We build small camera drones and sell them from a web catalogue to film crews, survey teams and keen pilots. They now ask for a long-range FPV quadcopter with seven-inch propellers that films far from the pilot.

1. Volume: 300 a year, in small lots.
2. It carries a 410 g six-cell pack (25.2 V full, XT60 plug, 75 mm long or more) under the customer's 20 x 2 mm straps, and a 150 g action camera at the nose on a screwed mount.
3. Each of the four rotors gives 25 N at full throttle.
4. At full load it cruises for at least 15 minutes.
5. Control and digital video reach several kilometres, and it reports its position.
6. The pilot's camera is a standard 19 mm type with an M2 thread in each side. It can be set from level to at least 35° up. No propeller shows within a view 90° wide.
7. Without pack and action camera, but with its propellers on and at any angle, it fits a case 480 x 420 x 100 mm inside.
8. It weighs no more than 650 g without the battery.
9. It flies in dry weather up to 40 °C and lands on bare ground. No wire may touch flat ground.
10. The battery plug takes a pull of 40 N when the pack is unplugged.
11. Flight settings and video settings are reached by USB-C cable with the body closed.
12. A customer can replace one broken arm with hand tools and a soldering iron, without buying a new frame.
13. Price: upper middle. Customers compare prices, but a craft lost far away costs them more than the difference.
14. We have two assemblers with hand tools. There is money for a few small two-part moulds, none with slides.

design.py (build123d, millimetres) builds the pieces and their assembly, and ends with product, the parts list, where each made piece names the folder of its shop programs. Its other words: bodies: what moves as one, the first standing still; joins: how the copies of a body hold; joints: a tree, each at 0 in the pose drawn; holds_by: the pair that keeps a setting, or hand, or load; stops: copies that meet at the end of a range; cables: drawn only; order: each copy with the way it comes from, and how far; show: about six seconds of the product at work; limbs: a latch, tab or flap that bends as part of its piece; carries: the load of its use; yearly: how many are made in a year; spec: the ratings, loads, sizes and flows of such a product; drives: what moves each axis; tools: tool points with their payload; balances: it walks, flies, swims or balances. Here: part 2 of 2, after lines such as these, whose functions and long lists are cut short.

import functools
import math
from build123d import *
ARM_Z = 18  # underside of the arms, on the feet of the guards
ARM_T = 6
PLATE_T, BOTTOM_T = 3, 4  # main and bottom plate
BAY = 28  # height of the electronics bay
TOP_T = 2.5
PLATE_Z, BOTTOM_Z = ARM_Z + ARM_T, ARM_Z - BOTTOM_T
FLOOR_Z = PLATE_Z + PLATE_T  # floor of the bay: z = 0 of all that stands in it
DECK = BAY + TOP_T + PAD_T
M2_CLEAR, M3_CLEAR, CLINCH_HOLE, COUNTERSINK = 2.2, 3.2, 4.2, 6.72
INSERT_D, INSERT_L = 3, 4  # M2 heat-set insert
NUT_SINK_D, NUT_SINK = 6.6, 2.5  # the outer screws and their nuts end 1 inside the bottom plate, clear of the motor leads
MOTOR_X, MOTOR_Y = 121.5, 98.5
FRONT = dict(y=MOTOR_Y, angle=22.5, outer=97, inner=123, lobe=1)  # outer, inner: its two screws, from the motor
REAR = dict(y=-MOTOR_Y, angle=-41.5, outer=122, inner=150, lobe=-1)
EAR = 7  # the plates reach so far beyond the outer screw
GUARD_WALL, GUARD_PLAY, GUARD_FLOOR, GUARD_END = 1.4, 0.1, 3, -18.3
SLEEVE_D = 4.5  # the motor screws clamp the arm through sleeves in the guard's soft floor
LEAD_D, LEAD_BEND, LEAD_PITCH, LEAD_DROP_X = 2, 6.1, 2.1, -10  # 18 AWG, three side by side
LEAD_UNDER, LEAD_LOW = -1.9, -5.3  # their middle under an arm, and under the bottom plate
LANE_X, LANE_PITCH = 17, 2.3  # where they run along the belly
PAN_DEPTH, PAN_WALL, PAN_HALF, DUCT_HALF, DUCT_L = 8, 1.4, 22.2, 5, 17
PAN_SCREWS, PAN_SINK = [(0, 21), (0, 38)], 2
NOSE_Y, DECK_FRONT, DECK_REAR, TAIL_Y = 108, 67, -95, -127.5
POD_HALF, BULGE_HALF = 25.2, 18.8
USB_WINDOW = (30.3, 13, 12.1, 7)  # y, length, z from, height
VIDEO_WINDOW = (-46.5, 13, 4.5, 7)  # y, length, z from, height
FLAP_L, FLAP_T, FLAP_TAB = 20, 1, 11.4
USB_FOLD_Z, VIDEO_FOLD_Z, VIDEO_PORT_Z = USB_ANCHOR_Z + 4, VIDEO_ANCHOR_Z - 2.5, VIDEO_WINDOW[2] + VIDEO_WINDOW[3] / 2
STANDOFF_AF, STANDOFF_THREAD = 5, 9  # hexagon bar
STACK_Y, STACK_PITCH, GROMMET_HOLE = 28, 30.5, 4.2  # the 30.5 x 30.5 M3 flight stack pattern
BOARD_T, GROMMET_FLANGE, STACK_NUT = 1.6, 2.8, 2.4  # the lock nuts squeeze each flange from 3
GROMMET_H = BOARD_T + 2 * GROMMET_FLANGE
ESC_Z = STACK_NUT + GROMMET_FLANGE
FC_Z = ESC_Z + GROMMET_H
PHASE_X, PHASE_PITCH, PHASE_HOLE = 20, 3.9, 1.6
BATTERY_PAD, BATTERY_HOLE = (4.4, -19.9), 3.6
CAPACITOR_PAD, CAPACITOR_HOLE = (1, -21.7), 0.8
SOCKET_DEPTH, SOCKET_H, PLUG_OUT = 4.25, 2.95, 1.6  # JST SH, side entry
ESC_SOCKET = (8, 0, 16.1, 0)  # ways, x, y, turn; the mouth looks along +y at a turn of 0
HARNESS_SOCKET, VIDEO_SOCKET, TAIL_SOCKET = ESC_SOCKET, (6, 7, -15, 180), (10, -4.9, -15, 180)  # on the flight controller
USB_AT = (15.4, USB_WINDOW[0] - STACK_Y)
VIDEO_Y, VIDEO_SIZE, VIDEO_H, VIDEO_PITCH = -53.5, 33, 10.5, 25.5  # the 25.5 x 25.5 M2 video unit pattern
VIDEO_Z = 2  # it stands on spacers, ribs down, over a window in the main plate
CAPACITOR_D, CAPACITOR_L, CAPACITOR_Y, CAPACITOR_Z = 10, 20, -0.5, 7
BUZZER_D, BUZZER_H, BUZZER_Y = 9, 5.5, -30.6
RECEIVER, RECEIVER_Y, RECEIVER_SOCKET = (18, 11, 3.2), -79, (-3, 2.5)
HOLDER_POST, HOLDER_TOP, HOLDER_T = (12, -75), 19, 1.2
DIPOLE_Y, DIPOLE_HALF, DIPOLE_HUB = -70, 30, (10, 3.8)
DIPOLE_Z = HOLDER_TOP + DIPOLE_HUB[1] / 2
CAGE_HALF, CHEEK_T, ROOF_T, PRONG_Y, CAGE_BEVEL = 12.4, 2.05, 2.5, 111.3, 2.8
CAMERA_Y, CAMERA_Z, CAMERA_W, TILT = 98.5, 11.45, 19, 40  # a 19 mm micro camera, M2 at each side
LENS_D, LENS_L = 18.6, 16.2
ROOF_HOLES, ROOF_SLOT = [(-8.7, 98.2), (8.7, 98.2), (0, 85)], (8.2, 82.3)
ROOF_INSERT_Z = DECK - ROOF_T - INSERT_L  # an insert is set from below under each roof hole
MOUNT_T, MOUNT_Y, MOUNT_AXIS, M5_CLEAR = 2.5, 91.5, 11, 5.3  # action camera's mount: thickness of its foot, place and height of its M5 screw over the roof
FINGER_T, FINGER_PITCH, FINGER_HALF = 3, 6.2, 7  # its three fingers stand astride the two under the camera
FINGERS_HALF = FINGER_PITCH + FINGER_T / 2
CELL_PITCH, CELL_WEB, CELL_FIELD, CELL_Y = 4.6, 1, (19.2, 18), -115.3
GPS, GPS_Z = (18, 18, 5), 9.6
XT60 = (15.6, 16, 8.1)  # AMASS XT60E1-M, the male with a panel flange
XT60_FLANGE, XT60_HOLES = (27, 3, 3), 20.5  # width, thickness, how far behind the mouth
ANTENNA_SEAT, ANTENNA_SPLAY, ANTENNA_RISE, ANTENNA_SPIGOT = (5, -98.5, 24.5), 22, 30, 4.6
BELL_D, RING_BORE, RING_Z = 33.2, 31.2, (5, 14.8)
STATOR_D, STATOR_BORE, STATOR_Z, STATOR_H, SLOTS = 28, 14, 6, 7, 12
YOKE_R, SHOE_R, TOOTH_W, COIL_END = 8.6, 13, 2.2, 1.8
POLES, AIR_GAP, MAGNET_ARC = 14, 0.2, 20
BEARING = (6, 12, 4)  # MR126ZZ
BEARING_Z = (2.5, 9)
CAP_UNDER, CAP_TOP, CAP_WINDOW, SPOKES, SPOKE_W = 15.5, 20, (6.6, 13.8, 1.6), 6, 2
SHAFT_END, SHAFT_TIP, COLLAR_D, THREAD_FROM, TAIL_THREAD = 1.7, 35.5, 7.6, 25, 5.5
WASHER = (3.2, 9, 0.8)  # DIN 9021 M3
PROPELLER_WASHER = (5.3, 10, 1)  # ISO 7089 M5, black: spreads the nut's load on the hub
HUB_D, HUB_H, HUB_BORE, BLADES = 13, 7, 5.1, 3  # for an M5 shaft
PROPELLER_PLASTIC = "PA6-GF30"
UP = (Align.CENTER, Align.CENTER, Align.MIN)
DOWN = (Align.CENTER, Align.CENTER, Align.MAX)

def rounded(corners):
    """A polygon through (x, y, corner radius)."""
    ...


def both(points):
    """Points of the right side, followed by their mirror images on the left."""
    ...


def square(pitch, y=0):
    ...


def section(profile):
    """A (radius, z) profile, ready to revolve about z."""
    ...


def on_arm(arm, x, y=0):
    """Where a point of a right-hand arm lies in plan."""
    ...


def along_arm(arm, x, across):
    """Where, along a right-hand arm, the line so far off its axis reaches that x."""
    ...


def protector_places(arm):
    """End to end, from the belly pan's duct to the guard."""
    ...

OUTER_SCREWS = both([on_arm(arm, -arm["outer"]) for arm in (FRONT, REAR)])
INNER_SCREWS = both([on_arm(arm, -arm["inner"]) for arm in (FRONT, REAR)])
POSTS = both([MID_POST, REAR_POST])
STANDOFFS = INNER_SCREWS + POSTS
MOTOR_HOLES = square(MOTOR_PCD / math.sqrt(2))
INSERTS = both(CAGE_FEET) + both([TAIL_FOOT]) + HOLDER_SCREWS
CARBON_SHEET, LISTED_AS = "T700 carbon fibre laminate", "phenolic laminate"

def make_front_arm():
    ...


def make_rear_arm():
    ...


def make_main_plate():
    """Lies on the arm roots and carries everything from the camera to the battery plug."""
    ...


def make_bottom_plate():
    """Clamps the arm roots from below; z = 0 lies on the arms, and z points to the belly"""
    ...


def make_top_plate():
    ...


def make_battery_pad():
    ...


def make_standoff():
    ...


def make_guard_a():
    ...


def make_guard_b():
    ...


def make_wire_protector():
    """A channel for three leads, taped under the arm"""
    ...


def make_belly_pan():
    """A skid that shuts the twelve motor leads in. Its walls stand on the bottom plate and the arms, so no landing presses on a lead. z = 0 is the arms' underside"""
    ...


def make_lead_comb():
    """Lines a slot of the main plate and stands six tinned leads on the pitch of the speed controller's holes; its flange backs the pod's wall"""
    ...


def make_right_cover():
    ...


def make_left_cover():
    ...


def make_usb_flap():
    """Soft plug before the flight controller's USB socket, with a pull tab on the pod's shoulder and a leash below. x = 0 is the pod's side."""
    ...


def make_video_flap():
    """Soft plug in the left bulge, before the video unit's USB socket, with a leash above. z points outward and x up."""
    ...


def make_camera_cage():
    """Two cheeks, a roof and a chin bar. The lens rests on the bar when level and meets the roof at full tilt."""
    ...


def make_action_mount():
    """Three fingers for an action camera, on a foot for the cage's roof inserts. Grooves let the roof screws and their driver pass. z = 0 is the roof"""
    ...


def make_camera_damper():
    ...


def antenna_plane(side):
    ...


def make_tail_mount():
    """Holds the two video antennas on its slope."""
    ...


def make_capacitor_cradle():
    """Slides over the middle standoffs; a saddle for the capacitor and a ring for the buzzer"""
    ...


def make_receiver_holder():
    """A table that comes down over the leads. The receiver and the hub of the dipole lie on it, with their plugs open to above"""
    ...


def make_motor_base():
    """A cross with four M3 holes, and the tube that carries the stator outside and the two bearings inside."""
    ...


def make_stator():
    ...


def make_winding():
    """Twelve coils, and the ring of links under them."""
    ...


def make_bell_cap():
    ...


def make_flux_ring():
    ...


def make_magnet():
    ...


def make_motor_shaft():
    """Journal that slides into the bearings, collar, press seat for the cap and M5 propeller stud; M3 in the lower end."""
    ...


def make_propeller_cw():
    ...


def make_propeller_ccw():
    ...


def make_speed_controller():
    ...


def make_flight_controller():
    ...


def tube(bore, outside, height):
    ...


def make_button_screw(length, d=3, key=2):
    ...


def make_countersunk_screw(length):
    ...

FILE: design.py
def make_pan_screw(length):
    with BuildPart() as part:
        revolve(section([(0, -length), (0.75, -length), (1, 0.25 - length), (1, 0), (2, 0), (2, 1.6, 0.9), (0, 1.6)]), Axis.Z)
        with Locations((0, 0, 1.6)):
            Box(2, 0.5, 0.9, align=DOWN, mode=Mode.SUBTRACT)
            Box(0.5, 2, 0.9, align=DOWN, mode=Mode.SUBTRACT)
    return part.part


def make_nut(d, flats, height, with_insert=0):
    with BuildPart() as part:
        with BuildSketch():
            RegularPolygon(flats / 2, 6, major_radius=False)
        extrude(amount=height)
        revolve(section([(0, 0), (flats / 2, 0), (flats / 2 + height / 2, height / 2), (flats / 2, height), (0, height)]), Axis.Z, mode=Mode.INTERSECT)
        if with_insert:
            revolve(section([(0, height), (0.47 * flats, height), (0.47 * flats, with_insert, 0.1 * flats), (0, with_insert)]), Axis.Z)
        Hole(d / 2)
    return part.part


def make_captive_nut():
    with BuildPart() as part:
        Cylinder(6.3 / 2, 1.5, align=UP)
        Cylinder(CLINCH_HOLE / 2, 0.9, align=DOWN)
        Hole(3 / 2)
    return part.part


def make_insert():
    with BuildPart() as part:
        Cylinder(INSERT_D / 2, INSERT_L, align=DOWN)
        Hole(2 / 2)
    return part.part


def make_o_ring():
    with BuildPart() as part:
        Torus(BEARING[0] / 2 + 0.5, 0.5)
    return part.part


def make_grommet():
    with BuildPart() as part:
        Cylinder(3, GROMMET_H, align=UP)
        chamfer(part.edges().filter_by(GeomType.CIRCLE), 0.5)
        with Locations((0, 0, GROMMET_FLANGE)):
            Cylinder(3, BOARD_T, align=UP, mode=Mode.SUBTRACT)
            Cylinder(GROMMET_HOLE / 2, BOARD_T, align=UP)
        Hole(3.1 / 2)
    return part.part


def make_camera():
    """The tilt axis is x, and the lens looks along +y."""
    with BuildPart() as part:
        with BuildSketch(Plane.XZ.offset(-6)):
            RectangleRounded(CAMERA_W, CAMERA_W, 2)
        extrude(amount=11.3)
        barrel = [(0, 5), (LENS_D / 2, 5), (LENS_D / 2, LENS_L), (6.4, LENS_L + 0.4), (5.4, 18.4, 0.6), (0, 18.8)]
        revolve(rounded(barrel), Axis.Y)
        with Locations(Plane.YZ.offset(CAMERA_W / 2), Plane.YZ.offset(4 - CAMERA_W / 2)):  # M2
            Cylinder(2 / 2, 4, align=DOWN, mode=Mode.SUBTRACT)
    return part.part


def make_video_unit():
    with BuildPart() as part:
        with BuildSketch():
            RectangleRounded(VIDEO_SIZE, VIDEO_SIZE, 2.5)
        extrude(amount=VIDEO_H)
        with GridLocations(3, 0, 7, 1):  # cooling ribs
            Box(1.5, VIDEO_SIZE - 6, 1.2, align=UP, mode=Mode.SUBTRACT)
        with Locations(*square(VIDEO_PITCH)):  # M2
            Cylinder(2 / 2, 4, align=UP, mode=Mode.SUBTRACT)
        with BuildSketch(Plane.YZ.offset(-VIDEO_SIZE / 2)):  # USB-C
            with Locations((VIDEO_WINDOW[0] - VIDEO_Y, VIDEO_PORT_Z - VIDEO_Z)):
                SlotOverall(8.4, 2.6)
        extrude(amount=6, mode=Mode.SUBTRACT)
    return part.part


def make_video_antenna():
    with BuildPart() as part:
        revolve(section([(0, -3.5), (ANTENNA_SPIGOT / 2, -3.5), (ANTENNA_SPIGOT / 2, 0), (3.5, 0), (3.5, 4), (2.5, 7), (2.2, 10), (1.85, 10.5),
                         (1.85, 36.2), (7.9, 36.6, 2.2), (7.9, 42.5, 10), (6.6, 52.3, 0.6), (0, 52.3)]), Axis.Z)
    return part.part


def make_receiver_antenna():
    hub, tip = DIPOLE_HUB[0] / 2, DIPOLE_HALF - 6.2
    with BuildPart() as part:
        revolve(rounded(both([(DIPOLE_HALF, 0), (DIPOLE_HALF, 1.2, 0.5), (tip, 1.2), (tip, 0.65), (hub, 0.65), (hub, DIPOLE_HUB[1] / 2)])), Axis.X)
    return part.part


def make_receiver():
    with BuildPart() as part:
        Box(*RECEIVER, align=UP)
        fillet(part.edges().filter_by(Axis.Y).group_by(Axis.Z)[-1], 1)
        add(Pos(*RECEIVER_SOCKET, RECEIVER[2]) * make_socket(4))
    return part.part


def make_gps():
    with BuildPart() as part:
        Box(*GPS[:2], 2, align=UP)
        with BuildSketch(Plane.XY.offset(2)):  # patch antenna
            RectangleRounded(GPS[0] - 1, GPS[1] - 1, 2)
        extrude(amount=GPS[2] - 2)
        add(Pos(0, (GPS[1] - SOCKET_DEPTH) / 2, 0) * make_socket(4))
    return part.part


def make_buzzer():
    with BuildPart() as part:
        Cylinder(BUZZER_D / 2, BUZZER_H, align=UP)
        Cylinder(1, 1, align=UP, mode=Mode.SUBTRACT)
    return part.part


def make_capacitor():
    with BuildPart() as part:
        Cylinder(CAPACITOR_D / 2, CAPACITOR_L, align=UP)
        fillet(part.edges().filter_by(GeomType.CIRCLE), 0.6)
    return part.part


def make_battery_plug():
    """XT60 male with a panel flange: the mouth is at y = 0 and looks along -y. Plus is the pin on the square side, at +x; minus is on the chamfered side."""
    width, length, height = XT60
    key = lambda wall: [(width / 2 - wall, wall), (2.6 - width / 2, wall), (wall - width / 2, 2.6), (wall - width / 2, height - 2.6),
                        (2.6 - width / 2, height - wall), (width / 2 - wall, height - wall)]
    with BuildPart() as part:
        extrude(Plane.XZ * rounded(key(0)), -length)
        with BuildSketch(Plane.XZ.offset(-XT60_FLANGE[2])):
            with Locations((0, height / 2)):
                SlotOverall(XT60_FLANGE[0], height)
                with GridLocations(XT60_HOLES, 0, 2, 1):
                    Circle(2.5 / 2, mode=Mode.SUBTRACT)
        extrude(amount=-XT60_FLANGE[1])
        extrude(Plane.XZ * rounded(key(0.9)), -8, mode=Mode.SUBTRACT)
        with BuildSketch(Plane.XZ.offset(-1)):
            with Locations(*both([(3.6, height / 2)])):
                Circle(3.5 / 2)
        extrude(amount=-length - 2)
    return part.part


def make_socket(ways):
    """A keyed JST SH socket with its plug in it; the wires leave along +y."""
    with BuildPart() as part:
        Box(ways + 2, SOCKET_DEPTH, SOCKET_H, align=UP)
        with Locations((0, SOCKET_DEPTH / 2 + PLUG_OUT / 2, 0.5)):
            Box(ways + 1, PLUG_OUT, 2.2, align=UP)
    return part.part


def make_usb_socket():
    """USB-C receptacle; the mouth looks along +x."""
    with BuildPart() as part:
        with BuildSketch(Plane.YZ.offset(-3.65)):
            with Locations((0, 1.6)):
                RectangleRounded(8.94, 3.2, 1.2)
        extrude(amount=7.3)
        with BuildSketch(Plane.YZ.offset(3.65)):
            with Locations((0, 1.6)):
                RectangleRounded(8.34, 2.56, 1)
                Rectangle(6.7, 0.7, mode=Mode.SUBTRACT)
        extrude(amount=-6, mode=Mode.SUBTRACT)
    return part.part


# ================================================================ assembly
ROTORS = [("front right", FRONT, 1), ("rear right", REAR, 1), ("rear left", REAR, -1), ("front left", FRONT, -1)]
FLIP = Rot(180, 0, 0)
BAY_AT = Pos(0, 0, FLOOR_Z)
ESC_AT, FC_AT = Pos(0, STACK_Y, FLOOR_Z + ESC_Z), Pos(0, STACK_Y, FLOOR_Z + FC_Z)
CAMERA_AT = Pos(0, CAMERA_Y, FLOOR_Z + CAMERA_Z)
MOUNT_AT = Pos(0, MOUNT_Y, FLOOR_Z + DECK + MOUNT_AXIS)
MOTORS = [Pos(side * MOTOR_X, arm["y"], PLATE_Z) * Rot(0, 0, 90 - side * (90 - arm["angle"])) for _, arm, side in ROTORS]
BELLS = [Pos(side * MOTOR_X, arm["y"], PLATE_Z) for _, arm, side in ROTORS]


def arm_at(arm, side):
    """The left arm is the right one turned over."""
    right = Pos(MOTOR_X, arm["y"], -ARM_T / 2) * Rot(0, 0, arm["angle"])
    return Pos(0, 0, ARM_Z + ARM_T / 2) * Rot(0, 90 - 90 * side, 0) * right


def socket_at(board, socket):
    return board * Pos(*socket[1:3], BOARD_T) * Rot(0, 0, socket[3])


def from_below(places, z):
    return [Pos(x, y, z) * FLIP for x, y in places]


if __name__ == "__main__":
    front_arm, rear_arm, standoff, protector = make_front_arm(), make_rear_arm(), make_standoff(), make_wire_protector()
    guard_a, guard_b, cw, ccw = make_guard_a(), make_guard_b(), make_propeller_cw(), make_propeller_ccw()
    base, stator, winding, cap = make_motor_base(), make_stator(), make_winding(), make_bell_cap()
    ring, magnet, shaft, o_ring, washer = make_flux_ring(), make_magnet(), make_motor_shaft(), make_o_ring(), tube(*WASHER)
    outer_ring, inner_ring = tube(7.9, BEARING[1], BEARING[2]), tube(BEARING[0], 7.7, BEARING[2])
    button = {length: make_button_screw(length) for length in (5, 8, 12, 20, 25)}
    countersunk, pan, insert, captive = make_countersunk_screw(8), make_pan_screw(6), make_insert(), make_captive_nut()
    nut, lock_nut, prop_nut = make_nut(3, 5.5, STACK_NUT), make_nut(3, 5.5, 2.4, 4), make_nut(5, 8, 4.7, 6.2)
    grommet, damper, antenna = make_grommet(), make_camera_damper(), make_video_antenna()
    harness_socket, sleeve = make_socket(HARNESS_SOCKET[0]), tube(M3_CLEAR, SLEEVE_D, GUARD_FLOOR)
    comb, spacer, video_screw, prop_washer = make_lead_comb(), tube(M2_CLEAR, 4, VIDEO_Z), make_pan_screw(8), tube(*PROPELLER_WASHER)
    stack, video = square(STACK_PITCH, STACK_Y), square(VIDEO_PITCH, VIDEO_Y)
    assembly = Compound(children=[
        Pos(0, 0, PLATE_Z) * make_main_plate(),  # Main plate-1
        Pos(0, 0, ARM_Z) * Rot(0, 180, 0) * make_bottom_plate(),  # Bottom plate-1
        *[arm_at(FRONT, side) * front_arm for side in (1, -1)],  # Front arm
        *[arm_at(REAR, side) * rear_arm for side in (1, -1)],  # Rear arm
        *[at * captive for at in [*from_below(OUTER_SCREWS, BOTTOM_Z + NUT_SINK), *[Pos(x, y, ARM_Z) for x, y in PAN_SCREWS]]],  # Captive nut
        *[Pos(x, y, FLOOR_Z) * button[12] for x, y in OUTER_SCREWS],  # Outer arm screw
        *[at * button[20] for at in from_below(INNER_SCREWS, BOTTOM_Z)],  # Inner arm screw
        Pos(0, 0, ARM_Z) * make_belly_pan(),  # Belly pan-1
        *[at * button[8] for at in from_below(PAN_SCREWS, ARM_Z - PAN_DEPTH + PAN_SINK)],  # Belly screw
        *[BAY_AT * Pos(side * PHASE_X, STACK_Y) * Rot(0, 0, 90 - 90 * side) * comb for side in (1, -1)],  # Lead comb
        *[at * button[8] for at in from_below(POSTS, PLATE_Z)],  # Post screw
        *[Pos(x, y, FLOOR_Z) * standoff for x, y in STANDOFFS],  # Standoff
        BAY_AT * Pos(0, 0, BAY) * make_top_plate(),  # Top plate-1
        *[BAY_AT * Pos(x, y, BAY + TOP_T) * countersunk for x, y in STANDOFFS],  # Top screw
        BAY_AT * Pos(0, 0, BAY + TOP_T) * make_battery_pad(),  # Battery pad-1
        BAY_AT * make_right_cover(),  # Right cover-1
        BAY_AT * make_left_cover(),  # Left cover-1
        BAY_AT * Pos(POD_HALF, USB_WINDOW[0], 0) * make_usb_flap(),  # USB flap-1
        BAY_AT * Pos(-BULGE_HALF, VIDEO_WINDOW[0], VIDEO_PORT_Z) * Rot(0, -90, 0) * make_video_flap(),  # Video flap-1
        BAY_AT * make_camera_cage(),  # Camera cage-1
        CAMERA_AT * make_camera(),  # Camera-1
        *[CAMERA_AT * Rot(0, 90 * side, 0) * Pos(0, 0, CAMERA_W / 2) * damper for side in (1, -1)],  # Camera damper
        *[CAMERA_AT * Rot(0, 90 * side, 0) * Pos(0, 0, CAGE_HALF) * pan for side in (1, -1)],  # Tilt screw
        BAY_AT * Pos(0, 0, DECK) * make_action_mount(),  # Action mount-1
        *[BAY_AT * Pos(x, y, DECK + MOUNT_T) * video_screw for x, y in ROOF_HOLES],  # Roof screw
        MOUNT_AT * Rot(0, 90, 0) * Pos(0, 0, FINGERS_HALF) * make_button_screw(25, 5, 3),  # Action camera screw-1
        MOUNT_AT * Rot(0, -90, 0) * Pos(0, 0, FINGERS_HALF) * prop_nut,  # Action camera nut-1
        BAY_AT * make_tail_mount(),  # Tail mount-1
        *[BAY_AT * antenna_plane(side).location * antenna for side in (1, -1)],  # Video antenna
        BAY_AT * Pos(0, CELL_Y, GPS_Z) * make_gps(),  # GPS module-1
        BAY_AT * Pos(0, TAIL_Y, 0) * make_battery_plug(),  # Battery plug-1
        BAY_AT * make_receiver_holder(),  # Receiver holder-1
        BAY_AT * Pos(0, RECEIVER_Y, HOLDER_TOP) * make_receiver(),  # Receiver-1
        BAY_AT * Pos(0, DIPOLE_Y, DIPOLE_Z) * make_receiver_antenna(),  # Receiver antenna-1
        *[at * insert for at in from_below(INSERTS, FLOOR_Z) + from_below(ROOF_HOLES, FLOOR_Z + ROOF_INSERT_Z)],  # Insert
        *[at * pan for at in from_below(INSERTS, PLATE_Z)],  # Mount screw
        BAY_AT * Pos(0, VIDEO_Y, VIDEO_Z) * make_video_unit(),  # Video unit-1
        *[Pos(x, y, FLOOR_Z) * spacer for x, y in video],  # Video spacer
        *[at * video_screw for at in from_below(video, PLATE_Z)],  # Video screw
        BAY_AT * make_capacitor_cradle(),  # Capacitor cradle-1
        BAY_AT * Pos(0, CAPACITOR_Y, CAPACITOR_Z) * Rot(90, 0, 0) * make_capacitor(),  # Capacitor-1
        BAY_AT * Pos(0, BUZZER_Y, 0) * make_buzzer(),  # Buzzer-1
        *[at * button[25] for at in from_below(stack, PLATE_Z)],  # Stack screw
        *[Pos(x, y, FLOOR_Z) * nut for x, y in stack],  # Stack nut
        *[Pos(x, y, FLOOR_Z + z - GROMMET_FLANGE) * grommet for z in (ESC_Z, FC_Z) for x, y in stack],  # Grommet
        *[Pos(x, y, FLOOR_Z + STACK_NUT + 2 * GROMMET_H) * lock_nut for x, y in stack],  # Stack lock nut
        ESC_AT * make_speed_controller(),  # Speed controller-1
        FC_AT * make_flight_controller(),  # Flight controller-1
        *[at * harness_socket for at in (socket_at(ESC_AT, ESC_SOCKET), socket_at(FC_AT, HARNESS_SOCKET))],  # Harness socket
        socket_at(FC_AT, VIDEO_SOCKET) * make_socket(VIDEO_SOCKET[0]),  # Video socket-1
        socket_at(FC_AT, TAIL_SOCKET) * make_socket(TAIL_SOCKET[0]),  # Tail socket-1
        FC_AT * Pos(*USB_AT, BOARD_T) * make_usb_socket(),  # USB socket-1
        *[at * Pos(0, 0, -ARM_T) * guard_a for at in MOTORS[0::2]],  # Guard A
        *[at * Pos(0, 0, -ARM_T) * guard_b for at in MOTORS[1::2]],  # Guard B
        *[at * Pos(x, 0, -ARM_T) * protector for at, (_, arm, _) in zip(MOTORS, ROTORS) for x in protector_places(arm)],  # Wire protector
        *[at * hole * sleeve for at in MOTORS for hole in from_below(MOTOR_HOLES, -ARM_T)],  # Guard sleeve
        *[at * hole * button[12] for at in MOTORS for hole in from_below(MOTOR_HOLES, -ARM_T - GUARD_FLOOR)],  # Motor screw
        *[at * base for at in MOTORS],  # Motor base
        *[at * Pos(0, 0, STATOR_Z) * stator for at in MOTORS],  # Stator
        *[at * Pos(0, 0, STATOR_Z) * winding for at in MOTORS],  # Winding
        *[at * Pos(0, 0, z) * outer_ring for at in BELLS for z in BEARING_Z],  # Bearing outer ring
        *[at * Pos(0, 0, z) * inner_ring for at in BELLS for z in BEARING_Z],  # Bearing inner ring
        *[at * shaft for at in BELLS],  # Motor shaft
        *[at * cap for at in BELLS],  # Bell cap
        *[at * Pos(0, 0, RING_Z[0]) * ring for at in BELLS],  # Flux ring
        *[at * Rot(0, 0, k * 360 / POLES) * Pos(0, 0, STATOR_Z) * magnet for at in BELLS for k in range(POLES)],  # Magnet
        *[at * Pos(0, 0, (SHAFT_END + BEARING_Z[0]) / 2) * o_ring for at in BELLS],  # Preload ring
        *[at * Pos(0, 0, SHAFT_END - WASHER[2]) * washer for at in BELLS],  # Shaft washer
        *[at * Pos(0, 0, SHAFT_END - WASHER[2]) * FLIP * button[5] for at in BELLS],  # Shaft screw
        *[at * Pos(0, 0, CAP_TOP) * cw for at in BELLS[0::2]],  # Propeller CW
        *[at * Pos(0, 0, CAP_TOP) * ccw for at in BELLS[1::2]],  # Propeller CCW
        *[at * Pos(0, 0, CAP_TOP + HUB_H) * prop_washer for at in BELLS],  # Propeller washer
        *[at * Pos(0, 0, CAP_TOP + HUB_H + PROPELLER_WASHER[2]) * Rot(0, 0, 30) * prop_nut for at in BELLS],  # Propeller nut
    ])


# ================================================================ product
def copies(piece, count, first=1):
    return [f"{piece}-{k}" for k in range(first, first + count)]


def made(name, material, finish, **more):
    return {name: {"folder": name.lower().replace(" ", "_"), "material": material, "finish": finish, **more}}


def tapped(d, pitch, start, end):
    return {"male": False, "d": d, "pitch": pitch, "from": list(start), "to": list(end)}


def put(names, way, travel):
    return {"put": [names] if isinstance(names, str) else names, "from": list(way), "travel": travel}


def cable(d, finish, points, radius=None, first="frame"):
    """A cable along straight runs between the points, with a bend at each corner. It starts on the body named."""
    points = [Vector(p) for p in points]
    ways = [(b - a).normalized() for a, b in zip(points, points[1:])]
    through = [(points[0], ways[0])]
    for corner, before, after in zip(points[1:], ways, ways[1:]):
        reach = (radius or 3.2 * d) * math.tan(math.radians(before.get_angle(after)) / 2)
        through += [(p, way) for p, way in ((corner - before * reach, before), (corner + after * reach, after)) if (p - through[-1][0]).dot(way) > 0.5]
    through = [t for t in through if (t[0] - points[-1]).length > 0.5] + [(points[-1], ways[-1])]
    return {"d": d, "finish": finish, "through": [[first if k == 0 else "frame", list(p), list(way)] for k, (p, way) in enumerate(through)]}


def bay(*points):
    return [(x, y, FLOOR_Z + z) for x, y, z in points]


def motor_lead(arm, side, lane):
    """From the winding down through the guard's collar, along in the protectors and the belly pan, and up through the comb into the speed controller."""
    across, end = -LEAD_PITCH * lane * arm["lobe"], EAR - arm["outer"]
    x, pad_y = LANE_X + LANE_PITCH * lane, STACK_Y + arm["lobe"] * (1.5 - lane) * PHASE_PITCH
    run = [(LEAD_DROP_X, ARM_T + STATOR_Z - COIL_END - 0.2), (LEAD_DROP_X, LEAD_UNDER), (end + DUCT_L - 2.5, LEAD_UNDER), (end + 5.5, LEAD_LOW), (along_arm(arm, x, across), LEAD_LOW)]
    points = [(*on_arm(arm, along, across), z) for along, z in run] + [(x, pad_y, LEAD_LOW), (PHASE_X, pad_y, ARM_T - 2.5), (PHASE_X, pad_y, ARM_T + PLATE_T + ESC_Z)]
    return cable(LEAD_D, "black rubber", [(side * px, py, ARM_Z + pz) for px, py, pz in points], LEAD_BEND)


ABOVE, BELOW, AHEAD = (0, 0, 1), (0, 0, -1), (0, 1, 0)
CARBON, SHELL, TRIM, ANODISED = "#343436 plastic", "#555655 plastic", "#656c71 plastic", "#262624 anodised"
STATOR_NAME = "wound stator 2807, 12 slots, 1300 rpm/V, 25.2 V 45 A, for a brushless outrunner motor"
BEARING_NAME = "ball bearing MR126ZZ 6 x 12 x 4"
GUARDS = ["Guard A-1", "Guard B-1", "Guard A-2", "Guard B-2"]
PROPELLERS = ["Propeller CW-1", "Propeller CCW-1", "Propeller CW-2", "Propeller CCW-2"]
ARMS = ["Front arm-1", "Rear arm-1", "Rear arm-2", "Front arm-2"]
FC_PLUGS = ["Harness socket-2", "Video socket-1", "Tail socket-1", "USB socket-1"]
INSERT_HOSTS = ["Camera cage-1"] * 4 + ["Tail mount-1"] * 2 + ["Receiver holder-1"] * 2 + ["Camera cage-1"] * 3
PROTECTOR_HOSTS = [name for name, (_, arm, _) in zip(ARMS, ROTORS) for _ in protector_places(arm)]
PROTECTORS = copies("Wire protector", len(PROTECTOR_HOSTS))


def magnets(n):
    return copies("Magnet", POLES, POLES * (n - 1) + 1)


def motor_joins(n):
    return [*[[ring, f"Motor base-{n}", "press"] for ring in copies("Bearing outer ring", 2, 2 * n - 1)],
            [f"Stator-{n}", f"Motor base-{n}", "glue"], [f"Motor shaft-{n}", f"Bell cap-{n}", "press"],
            *[[f"Bell cap-{n}", f"Flux ring-{n}", join] for join in ("press", "glue")],  # pressed on to run true, with retaining compound
            *[[magnet, f"Flux ring-{n}", "glue"] for magnet in magnets(n)]]


def motor_steps(n):
    """Bell and motor are built on the bench, then screwed to the arm through its guard. The magnets go into the cap's comb, all north poles first.
    The cured bell is spun on a balancing machine and trimmed to 3 mg with epoxy putty on the ledge under the magnets."""
    bearing = lambda k: [f"Bearing outer ring-{k}", f"Bearing inner ring-{k}"]
    return [
        {"group": f"bell {n}", "steps": [{"put": [f"Bell cap-{n}"]}, put(f"Motor shaft-{n}", BELOW, 25), put(f"Flux ring-{n}", BELOW, 20),
                                         put(magnets(n)[0::2], BELOW, 15), put(magnets(n)[1::2], BELOW, 15)]},
        {"group": f"motor {n}", "steps": [
            {"put": [f"Motor base-{n}"]}, put(bearing(2 * n - 1), BELOW, 12), put(bearing(2 * n), ABOVE, 10), put([f"Stator-{n}", f"Winding-{n}"], ABOVE, 15),
            put(f"@bell {n}", ABOVE, 20), put(f"Preload ring-{n}", BELOW, 8), put(f"Shaft washer-{n}", BELOW, 8), put(f"Shaft screw-{n}", BELOW, 10)]},
        {"group": f"guard {n}", "steps": [{"put": [GUARDS[n - 1]]}, put(copies("Guard sleeve", 4, 4 * n - 3), ABOVE, 10)]},
        put(f"@guard {n}", BELOW, 12), put(f"@motor {n}", ABOVE, 10), put(copies("Motor screw", 4, 4 * n - 3), BELOW, 15)]


# Rails. VBAT: 6S pack on the XT60 plug, 25.2 V full, 7 A in a hover, 42 to 76 A in a climb, 169 A in a burst; two 12 AWG leads to the speed controller, with the capacitor and a suppressor across them.
#   The motors' path has no fuse. A shunt in the return and a divider give the flight controller current, used charge and voltage: it limits the throttle by them, and by the speed controller's temperature, which comes back over the DShot lines, and sounds the buzzer.
#   Each motor: its own bridge of 40 V, 1.4 milliohm transistors on the speed controller, 55 A in a burst; three 18 AWG leads, soldered from above. Speed comes from the back-EMF; the bridge brakes.
#   Harness, 8 ways, to the flight controller: VBAT 0.65 A behind a 2 A fuse, two grounds, four DShot signals and the current signal.
# 10 V and 3.3 V, made on the speed controller: its four gate drivers, four processors and current amplifier.
# 9 V, 1.5 A, converter on the flight controller: video unit, 0.96 A with the camera that it feeds through a coaxial bundle (6 ways: two for each pole, and a serial port). It sends at low power until armed.
# 5 V, 1 A, converter on the flight controller, through the 10-way tail loom: receiver (4, serial, plugged), buzzer (2, switched by a transistor), GPS (4, serial, plugged).
# 3.3 V, from 5 V: processor, gyroscope, barometer, log memory. Stop: the radio's disarm switch or loss of signal ends the DShot signals; the plug isolates.
PLUG_REACH, PLUG_Z = SOCKET_DEPTH / 2 + PLUG_OUT, 1.6
HARNESS_Y, LOOM_Y = STACK_Y + HARNESS_SOCKET[2] + PLUG_REACH, STACK_Y + TAIL_SOCKET[2] - PLUG_REACH
ESC_PLUG_Z, FC_PLUG_Z = ESC_Z + BOARD_T + PLUG_Z, FC_Z + BOARD_T + PLUG_Z
LEAD_Z, TAIL_LOOM_Z, VIDEO_LOOM_Z, COAX_Z = 15.2, 17.9, 19.2, 21.2  # layers over the capacitor and the video unit
WIRE_D, WIRE_PITCH = 0.8, 0.85
RED, BLACK, WHITE, YELLOW = (f"{colour} rubber" for colour in ("red", "black", "white", "yellow"))
RECEIVER_TOP, VIDEO_TOP = HOLDER_TOP + RECEIVER[2], VIDEO_Z + VIDEO_H


def loom_wire(socket, pin, middle, z, colour, onward):
    """From a pin at the back of the flight controller into its lane between the standoffs, then on to its unit."""
    across = pin - (socket[0] - 1) / 2
    x, lane = socket[1] + across, middle + across * WIRE_PITCH
    return cable(WIRE_D, colour, bay((x, LOOM_Y, FC_PLUG_Z), (x, LOOM_Y - 1.8, FC_PLUG_Z), (lane, 1, z), *onward(lane, z)))


def to_video(lane, z):
    return (lane, -35, z), (lane + 6.5, -46, z), (lane + 6.5, -46, VIDEO_TOP)


def to_receiver(lane, z):
    x, top = RECEIVER_SOCKET[0] + lane / WIRE_PITCH + 3, RECEIVER_TOP + PLUG_Z
    return (lane, -59, z), (x, -66, top), (x, RECEIVER_Y + RECEIVER_SOCKET[1] + PLUG_REACH, top)


def to_buzzer(lane, z):
    y = BUZZER_Y + 4.7 * lane
    return (lane, y, z), (lane, y, BUZZER_H)


def to_gps(lane, z):
    """Beside the battery leads under the receiver's table, then over them into the tail."""
    x, low = lane / WIRE_PITCH - 3, GPS_Z + PLUG_Z
    return (lane, -50, z), (lane + 4.4, -58, z), (lane + 4.4, -65, LEAD_Z + 1), (lane + 4.4, -75, LEAD_Z + 1), (x, -85, LEAD_Z), (x, -98, low), (x, CELL_Y + GPS[1] / 2 + PLUG_OUT, low)


def battery_lead(side):
    x, y, z, pin_z, lane = side * BATTERY_PAD[0], STACK_Y + BATTERY_PAD[1], ESC_Z + BOARD_T + 2, XT60[2] / 2, side * 3.1
    return bay((x, y, z), (lane, -3, LEAD_Z), (lane, -73, LEAD_Z), (lane, -95, pin_z), (side * 3.6, TAIL_Y + XT60[1] + 3, pin_z))


def capacitor_lead(side):
    x, y = side * CAPACITOR_PAD[0], STACK_Y + CAPACITOR_PAD[1]
    return bay((side * 2.5, CAPACITOR_Y, CAPACITOR_Z), (x, y - 3.3, CAPACITOR_Z + 0.8), (x, y - 0.6, CAPACITOR_Z + 0.8), (x, y, ESC_Z + BOARD_T))


def pigtail(side):
    way, rear, z = antenna_plane(side), VIDEO_Y - VIDEO_SIZE / 2, VIDEO_TOP - 2
    return bay((side * 8, rear, z), (side * 8, rear - 10, z), way.origin - way.z_dir * 10, way.origin - way.z_dir * 3.5)


CABLES = [
    *[motor_lead(arm, side, lane) for _, arm, side in ROTORS for lane in (-1, 0, 1)],
    *[cable(4, colour, battery_lead(side)) for side, colour in ((1, RED), (-1, BLACK))],
    *[cable(0.6, colour, capacitor_lead(side)) for side, colour in ((1, RED), (-1, BLACK))],
    *[cable(WIRE_D, colour, bay((k - 3.5, HARNESS_Y, ESC_PLUG_Z), (k - 3.5, HARNESS_Y + 4, ESC_PLUG_Z), (k - 3.5, HARNESS_Y + 4, FC_PLUG_Z), (k - 3.5, HARNESS_Y, FC_PLUG_Z)))
      for k, colour in enumerate([RED, BLACK, *[WHITE] * 4, BLACK, YELLOW])],
    *[loom_wire(VIDEO_SOCKET, pin, 2.5, VIDEO_LOOM_Z, colour, to_video) for pin, colour in enumerate([RED, RED, BLACK, BLACK, WHITE, YELLOW])],
    *[loom_wire(TAIL_SOCKET, pin, 0, TAIL_LOOM_Z, *wire) for pin, wire in enumerate([
        *[(colour, to_receiver) for colour in (RED, BLACK, WHITE, YELLOW)], (RED, to_buzzer), (BLACK, to_buzzer),
        *[(colour, to_gps) for colour in (RED, BLACK, WHITE, YELLOW)]])],
    cable(1.6, BLACK, bay((5.5, CAMERA_Y - 5.3, CAMERA_Z), (5.5, 86, CAMERA_Z), (6.5, 77, COAX_Z + 2), (5.5, 63, COAX_Z), (2, 55, COAX_Z), (2, -36, COAX_Z),
                          (-7.5, -52, COAX_Z), (-7.5, -52, VIDEO_TOP)), first="camera"),  # with slack for the tilt
    *[cable(1.1, "grey rubber", pigtail(side)) for side in (1, -1)],
    cable(1, "grey rubber", bay((4, DIPOLE_Y, DIPOLE_Z + DIPOLE_HUB[1] / 2), (4, DIPOLE_Y, BAY - 1.5), (4, RECEIVER_Y - 2, BAY - 1.5), (4, RECEIVER_Y - 2, RECEIVER_TOP))),
]

product = {
    "name": "Seven-inch long-range FPV quadcopter",
    "yearly": 300,
    "pieces": {
        **{name: piece for plate in ("Main plate", "Bottom plate", "Top plate", "Front arm", "Rear arm") for name, piece in made(plate, LISTED_AS, CARBON, sheet=CARBON_SHEET).items()},
        **made("Standoff", "aluminium 6061-T6", ANODISED, threads=[tapped(3, 0.5, (0, 0, z), (0, 0, z + STANDOFF_THREAD)) for z in (0, BAY - STANDOFF_THREAD)]),
        **made("Battery pad", "rubber", "#555655 rubber"),
        **made("Right cover", "PA12", SHELL), **made("Left cover", "PA12", SHELL),
        **made("USB flap", "silicone", "#2c2d2d rubber"), **made("Video flap", "silicone", "#2c2d2d rubber"),
        **made("Camera cage", "PA12", TRIM), **made("Action mount", "PA12", TRIM), **made("Tail mount", "PA12", TRIM), **made("Camera damper", "silicone", "black rubber"),
        **made("Receiver holder", "PA12", TRIM), **made("Capacitor cradle", "PA12", TRIM), **made("Wire protector", "PA6", "black plastic"),
        **made("Belly pan", "PA12", "black plastic"), **made("Lead comb", "PA12", "black plastic"),
        **made("Guard A", "TPU", "#a87a36 plastic"), **made("Guard B", "TPU", "#a87a36 plastic"),
        **made("Motor base", "aluminium 7075-T6", ANODISED), **made("Bell cap", "aluminium 7075-T6", ANODISED),
        **made("Flux ring", "mild steel S235", "blackened steel"), **made("Motor shaft", "stainless steel 420", "stainless steel"),
        **made("Propeller CW", PROPELLER_PLASTIC, "#2b2a27 plastic"), **made("Propeller CCW", PROPELLER_PLASTIC, "#2b2a27 plastic"),
        **made("Speed controller", "FR4", "black plastic"), **made("Flight controller", "FR4", "black plastic"),
        "Stator": {"bought": STATOR_NAME, "material": "electrical steel M270-35A", "finish": "#6b6e78 paint", "grams": 12},
        "Winding": {"bought": STATOR_NAME, "material": "copper", "finish": "#9a4526 paint", "grams": 9},
        "Magnet": {"bought": "arc magnet N52H 7 x 5.2 x 1.4", "material": "neodymium", "finish": "nickel", "grams": 0.38},
        "Bearing outer ring": {"bought": BEARING_NAME, "material": "bearing steel 100Cr6", "finish": "steel", "grams": 1.2},
        "Bearing inner ring": {"bought": BEARING_NAME, "material": "bearing steel 100Cr6", "finish": "steel", "grams": 0.5},
        "Preload ring": {"bought": "ORING 6x1"},
        "Shaft washer": {"bought": "washer DIN 9021 M3, 3.2 x 9 x 0.8", "material": "stainless steel 304", "finish": "steel", "grams": 0.35},
        "Guard sleeve": {"bought": "spacer sleeve 3.2 x 4.5 x 3", "material": "stainless steel 304", "finish": "steel", "grams": 0.19},
        "Video spacer": {"bought": "spacer sleeve 2.2 x 4 x 2", "material": "aluminium 6061-T6", "finish": "aluminium", "grams": 0.05},
        "Propeller washer": {"bought": "ISO7089 M5", "finish": "blackened steel"},
        "Propeller nut": {"bought": "ISO7040 M5", "finish": "nickel"},
        "Action camera screw": {"bought": "ISO7380 M5x25", "finish": "blackened steel"},
        "Action camera nut": {"bought": "ISO7040 M5", "finish": "nickel"},
        **{name: {"bought": f"ISO7380 M3x{length} with thread lock", "finish": "blackened steel"} for name, length in (
            ("Shaft screw", 5), ("Post screw", 8), ("Belly screw", 8), ("Motor screw", 12), ("Outer arm screw", 12), ("Inner arm screw", 20), ("Stack screw", 25))},
        "Top screw": {"bought": "ISO10642 M3x8 with thread lock", "finish": "blackened steel"},
        **{name: {"bought": f"ISO7045 M2x{length} with thread lock", "finish": "blackened steel"} for name, length in (("Tilt screw", 6), ("Mount screw", 6), ("Video screw", 8), ("Roof screw", 8))},
        "Captive nut": {"bought": "CLINCH M3"},  # a knurled press nut for laminate
        "Stack nut": {"bought": "ISO4032 M3"}, "Stack lock nut": {"bought": "ISO10511 M3"}, "Insert": {"bought": "INSERT M2x4"},
        "Grommet": {"bought": "silicone grommet M3, 6 x 7.6", "material": "silicone", "finish": "blue rubber", "grams": 0.15},

        "Camera": {"bought": "digital FPV camera 19 x 19 x 24, 0.6 W", "material": "aluminium 6061-T6", "finish": "#292825 plastic", "grams": 9,
                   "threads": [tapped(2, 0.4, (s * CAMERA_W / 2, 0, 0), (s * (CAMERA_W / 2 - 4), 0, 0)) for s in (1, -1)]},
        "Video unit": {"bought": "digital video transmitter 5.8 GHz 33 x 33 x 10.5, 9 V 8 W", "material": "aluminium 6061-T6", "finish": "aluminium", "grams": 18,
                       "threads": [tapped(2, 0.4, (x, y, 0), (x, y, 4)) for x, y in square(VIDEO_PITCH)]},
        "Video antenna": {"bought": "5.8 GHz circular antenna with U.FL pigtail", "material": "ABS", "finish": "#302f2c plastic", "grams": 4},  # its stalk is sleeved cable and bends
        "Receiver": {"bought": "ELRS 2.4 GHz receiver 18 x 11 with JST SH and U.FL sockets, 5 V 0.5 W", "material": "FR4", "finish": "black plastic", "grams": 1},
        "Receiver antenna": {"bought": "2.4 GHz T dipole antenna with U.FL pigtail", "material": "PVC", "finish": "#303030 plastic", "grams": 1},
        "GPS module": {"bought": "GPS module M10 18 x 18 with JST SH socket, 5 V 0.2 W", "material": "FR4", "finish": "#24248c plastic", "grams": 5},
        "Buzzer": {"bought": "active buzzer 9 x 5.5, 5 V 0.15 W", "material": "ABS", "finish": "black plastic", "grams": 0.8},
        "Capacitor": {"bought": "electrolytic capacitor 1000 uF 35 V low ESR, 10 x 20", "material": "aluminium 6061-T6", "finish": "black plastic", "grams": 3},
        "Battery plug": {"bought": "XT60E1-M male battery connector with panel flange, 25.2 V supply inlet, 60 A, 180 A burst", "material": "PA6", "finish": "black plastic", "grams": 5},
        **{name: {"bought": f"JST SH {ways}-way connector, socket with plug", "material": "PA6", "finish": "white plastic", "grams": 0.04 * ways} for name, ways in (
            ("Harness socket", 8), ("Video socket", VIDEO_SOCKET[0]), ("Tail socket", TAIL_SOCKET[0]))},
        "USB socket": {"bought": "USB-C receptacle 16 pins", "material": "stainless steel 304", "finish": "steel", "grams": 0.7},
    },
    "bodies": {
        "frame": [],
        **{f"{name} rotor": [*[f"{piece}-{n}" for piece in ("Motor shaft", "Bell cap", "Flux ring", "Preload ring", "Shaft washer", "Shaft screw", "Propeller washer", "Propeller nut")],
                             PROPELLERS[n - 1], *copies("Bearing inner ring", 2, 2 * n - 1), *magnets(n)] for n, (name, _, _) in enumerate(ROTORS, 1)},
        "camera": ["Camera-1", *copies("Tilt screw", 2), *copies("Camera damper", 2)],
    },
    "joins": [
        *[join for n in (1, 2, 3, 4) for join in motor_joins(n)],
        *[[nut, "Bottom plate-1", "press"] for nut in copies("Captive nut", 6)],
        *[[insert, host, "press"] for insert, host in zip(copies("Insert", 11), INSERT_HOSTS)],
        *[[protector, arm, "glue"] for protector, arm in zip(PROTECTORS, PROTECTOR_HOSTS)],  # tape that peels off
        *[[comb, "Main plate-1", "glue"] for comb in copies("Lead comb", 2)],
        ["USB flap-1", "Right cover-1", "snap"], ["Video flap-1", "Left cover-1", "snap"],
        *[[antenna, "Tail mount-1", "glue"] for antenna in copies("Video antenna", 2)],
        ["Battery pad-1", "Top plate-1", "glue"],  # a tacky back that peels off to bare the top screws
        ["GPS module-1", "Tail mount-1", "glue"], *[[unit, "Receiver holder-1", "glue"] for unit in ("Receiver-1", "Receiver antenna-1")],  # foam tape
        ["Capacitor-1", "Capacitor cradle-1", "glue"], ["Buzzer-1", "Capacitor cradle-1", "glue"],
        ["Harness socket-1", "Speed controller-1", "solder"], *[[plug, "Flight controller-1", "solder"] for plug in FC_PLUGS],
    ],
    "joints": [
        *[{"name": name, "type": "hinge", "on": "frame", "moves": f"{name} rotor", "at": [side * MOTOR_X, arm["y"], PLATE_Z + BEARING_Z[1]], "axis": [0, 0, 1]} for name, arm, side in ROTORS],
        {"name": "camera tilt", "type": "hinge", "on": "frame", "moves": "camera", "at": list(CAMERA_AT.position), "axis": [1, 0, 0], "range": [0, TILT],
         "holds_by": ["Camera damper-1", "Camera cage-1"]},
    ],
    "limbs": [  # each flap folds open on its leash
        {"name": "usb flap", "of": "USB flap-1", "box": [[-10, -FLAP_L, USB_FOLD_Z], [5, FLAP_L, BAY]],
         "at": [POD_HALF + FLAP_T, USB_WINDOW[0], FLOOR_Z + USB_FOLD_Z], "axis": [0, 1, 0], "range": [0, 120]},
        {"name": "video flap", "of": "Video flap-1", "box": [[-10, -FLAP_L, -5], [VIDEO_FOLD_Z - VIDEO_PORT_Z, FLAP_L, 5]],
         "at": [-BULGE_HALF - FLAP_T, VIDEO_WINDOW[0], FLOOR_Z + VIDEO_FOLD_Z], "axis": [0, 1, 0], "range": [0, 120]},
    ],
    "stops": [{"joint": "camera tilt", "at": at, "between": ["Camera-1", "Camera cage-1"]} for at in (0, TILT)],
    "drives": [{"joint": name, "by": [f"Stator-{n}", f"Flux ring-{n}"], "rated": 0.14, "peak": 0.3, "speed": 21500 * 6} for n, (name, _, _) in enumerate(ROTORS, 1)],
    "tools": [{"on": "Battery pad-1", "at": [0, -30, FLOOR_Z + DECK], "payload_kg": 0.41},  # a pack of 75 or more lies under both tunnels' straps; with no action camera it moves forward, under the slits' and the front tunnel's
              {"on": "Action mount-1", "at": [0, MOUNT_Y, FLOOR_Z + DECK + MOUNT_AXIS + FINGER_HALF], "payload_kg": 0.15}],  # an action camera
    "carries": [{"on": ["Battery pad-1"], "newtons": 37}, {"on": ["Action mount-1"], "newtons": 14}],  # both a little above the 8.4 g of full throttle
    "balances": True,
    "cables": CABLES,
    "order": [
        # The frame is stacked from the bottom plate up: the inner screws stand in it as dowels for the arms, whose mitred roots clock each other
        {"put": ["Bottom plate-1"]}, put(copies("Captive nut", 4), BELOW, 6), put(copies("Captive nut", 2, 5), ABOVE, 5), put(copies("Inner arm screw", 4), BELOW, 24),
        *[put(arm, ABOVE, 20) for arm in ARMS],
        {"group": "floor", "steps": [{"put": ["Main plate-1"]}, put(copies("Stack screw", 4), BELOW, 30), put(copies("Stack nut", 4), ABOVE, 25), put(copies("Lead comb", 2), ABOVE, 6)]},
        put("@floor", ABOVE, 14), put(copies("Outer arm screw", 4), ABOVE, 18),
        put(copies("Standoff", 8), ABOVE, 10), put(copies("Post screw", 4), BELOW, 12),  # each standoff is held by its flats, square to y, while its screw is driven
        # The motor leads are laid, pushed up through the combs, trimmed and tinned; then they are covered
        *[step for n in (1, 2, 3, 4) for step in motor_steps(n)],
        put(PROTECTORS[0::2], BELOW, 8), put(PROTECTORS[1::2], BELOW, 8), put("Belly pan-1", BELOW, 12), put(copies("Belly screw", 2), BELOW, 12),
        {"group": "cradle", "steps": [{"put": ["Capacitor cradle-1"]}, put("Buzzer-1", ABOVE, 25)]}, put("@cradle", ABOVE, 32),
        put(copies("Video spacer", 4), ABOVE, 5), put("Video unit-1", ABOVE, 32), put(copies("Video screw", 4), BELOW, 10),
        # Capacitor and battery plug are soldered to the speed controller on the bench and come down with it, over the open bay; the motor leads are soldered from above
        {"group": "speed board", "steps": [{"put": ["Speed controller-1"]}, put("Harness socket-1", ABOVE, 5), put(copies("Grommet", 4), ABOVE, 10)]},
        put("@speed board", ABOVE, 30), put(["Capacitor-1", "Battery plug-1"], ABOVE, 30),
        {"group": "flight board", "steps": [{"put": ["Flight controller-1"]}, put(FC_PLUGS, ABOVE, 5), put(copies("Grommet", 4, 5), ABOVE, 10)]},
        put("@flight board", ABOVE, 25), put(copies("Stack lock nut", 4), ABOVE, 12),
        {"group": "eye", "steps": [{"put": ["Camera-1"]}, put("Camera damper-1", (1, 0, 0), 5), put("Camera damper-2", (-1, 0, 0), 5)]},
        {"group": "nose", "steps": [{"put": ["Camera cage-1"]}, put(copies("Insert", 4), BELOW, 6), put(copies("Insert", 3, 9), BELOW, 32), put("@eye", (0, 1, 0.3), 25),
                                    put("Tilt screw-1", (1, 0, 0), 10), put("Tilt screw-2", (-1, 0, 0), 10)]},
        put("@nose", ABOVE, 10),
        # Tail and receiver table are open below and come down over the finished leads; nothing is threaded
        {"group": "tail", "steps": [{"put": ["Tail mount-1"]}, put(copies("Insert", 2, 5), BELOW, 6), put("GPS module-1", AHEAD, 45),
                                    *[put(f"Video antenna-{n}", antenna_plane(side).z_dir, 15) for n, side in ((1, 1), (2, -1))]]},
        put("@tail", ABOVE, 32),
        {"group": "radio", "steps": [{"put": ["Receiver holder-1"]}, put(copies("Insert", 2, 7), BELOW, 6), put("Receiver-1", ABOVE, 6)]},
        put("@radio", ABOVE, 32), put(copies("Mount screw", 8), BELOW, 10),
        put("Right cover-1", ABOVE, 35), put("Left cover-1", ABOVE, 35), put("Receiver antenna-1", ABOVE, 14),
        put("Top plate-1", ABOVE, 10), put(copies("Top screw", 8), ABOVE, 12), put("Battery pad-1", ABOVE, 5),
        put("USB flap-1", (1, 0, 0), 10), put("Video flap-1", (-1, 0, 0), 6),
        put("Action mount-1", ABOVE, 10), put(copies("Roof screw", 3), ABOVE, 28), put("Action camera screw-1", (1, 0, 0), 30), put("Action camera nut-1", (-1, 0, 0), 12),
        put(PROPELLERS, ABOVE, 18), put(copies("Propeller washer", 4), ABOVE, 10), put(copies("Propeller nut", 4), ABOVE, 10),
    ],
    "show": [
        {"move": {"camera tilt": 30}, "seconds": 1},
        {"move": {name: (-1) ** n * 360 for n, (name, _, _) in enumerate(ROTORS, 1)}, "seconds": 1.5},
        {"move": {**{name: (-1) ** n * 2520 for n, (name, _, _) in enumerate(ROTORS, 1)}, "camera tilt": 10}, "seconds": 3.5, "steady": True},
    ],
    "spec": {"grams": 610, "volts": 25.2,  # the drawn pieces; leads, cables and the parts on the boards add about 50 g
             "loads": [*[{"on": base, "newtons": 25, "way": list(ABOVE)} for base in copies("Motor base", 4)], {"on": "Battery plug-1", "newtons": 40, "way": [0, -1, 0]}]},
}
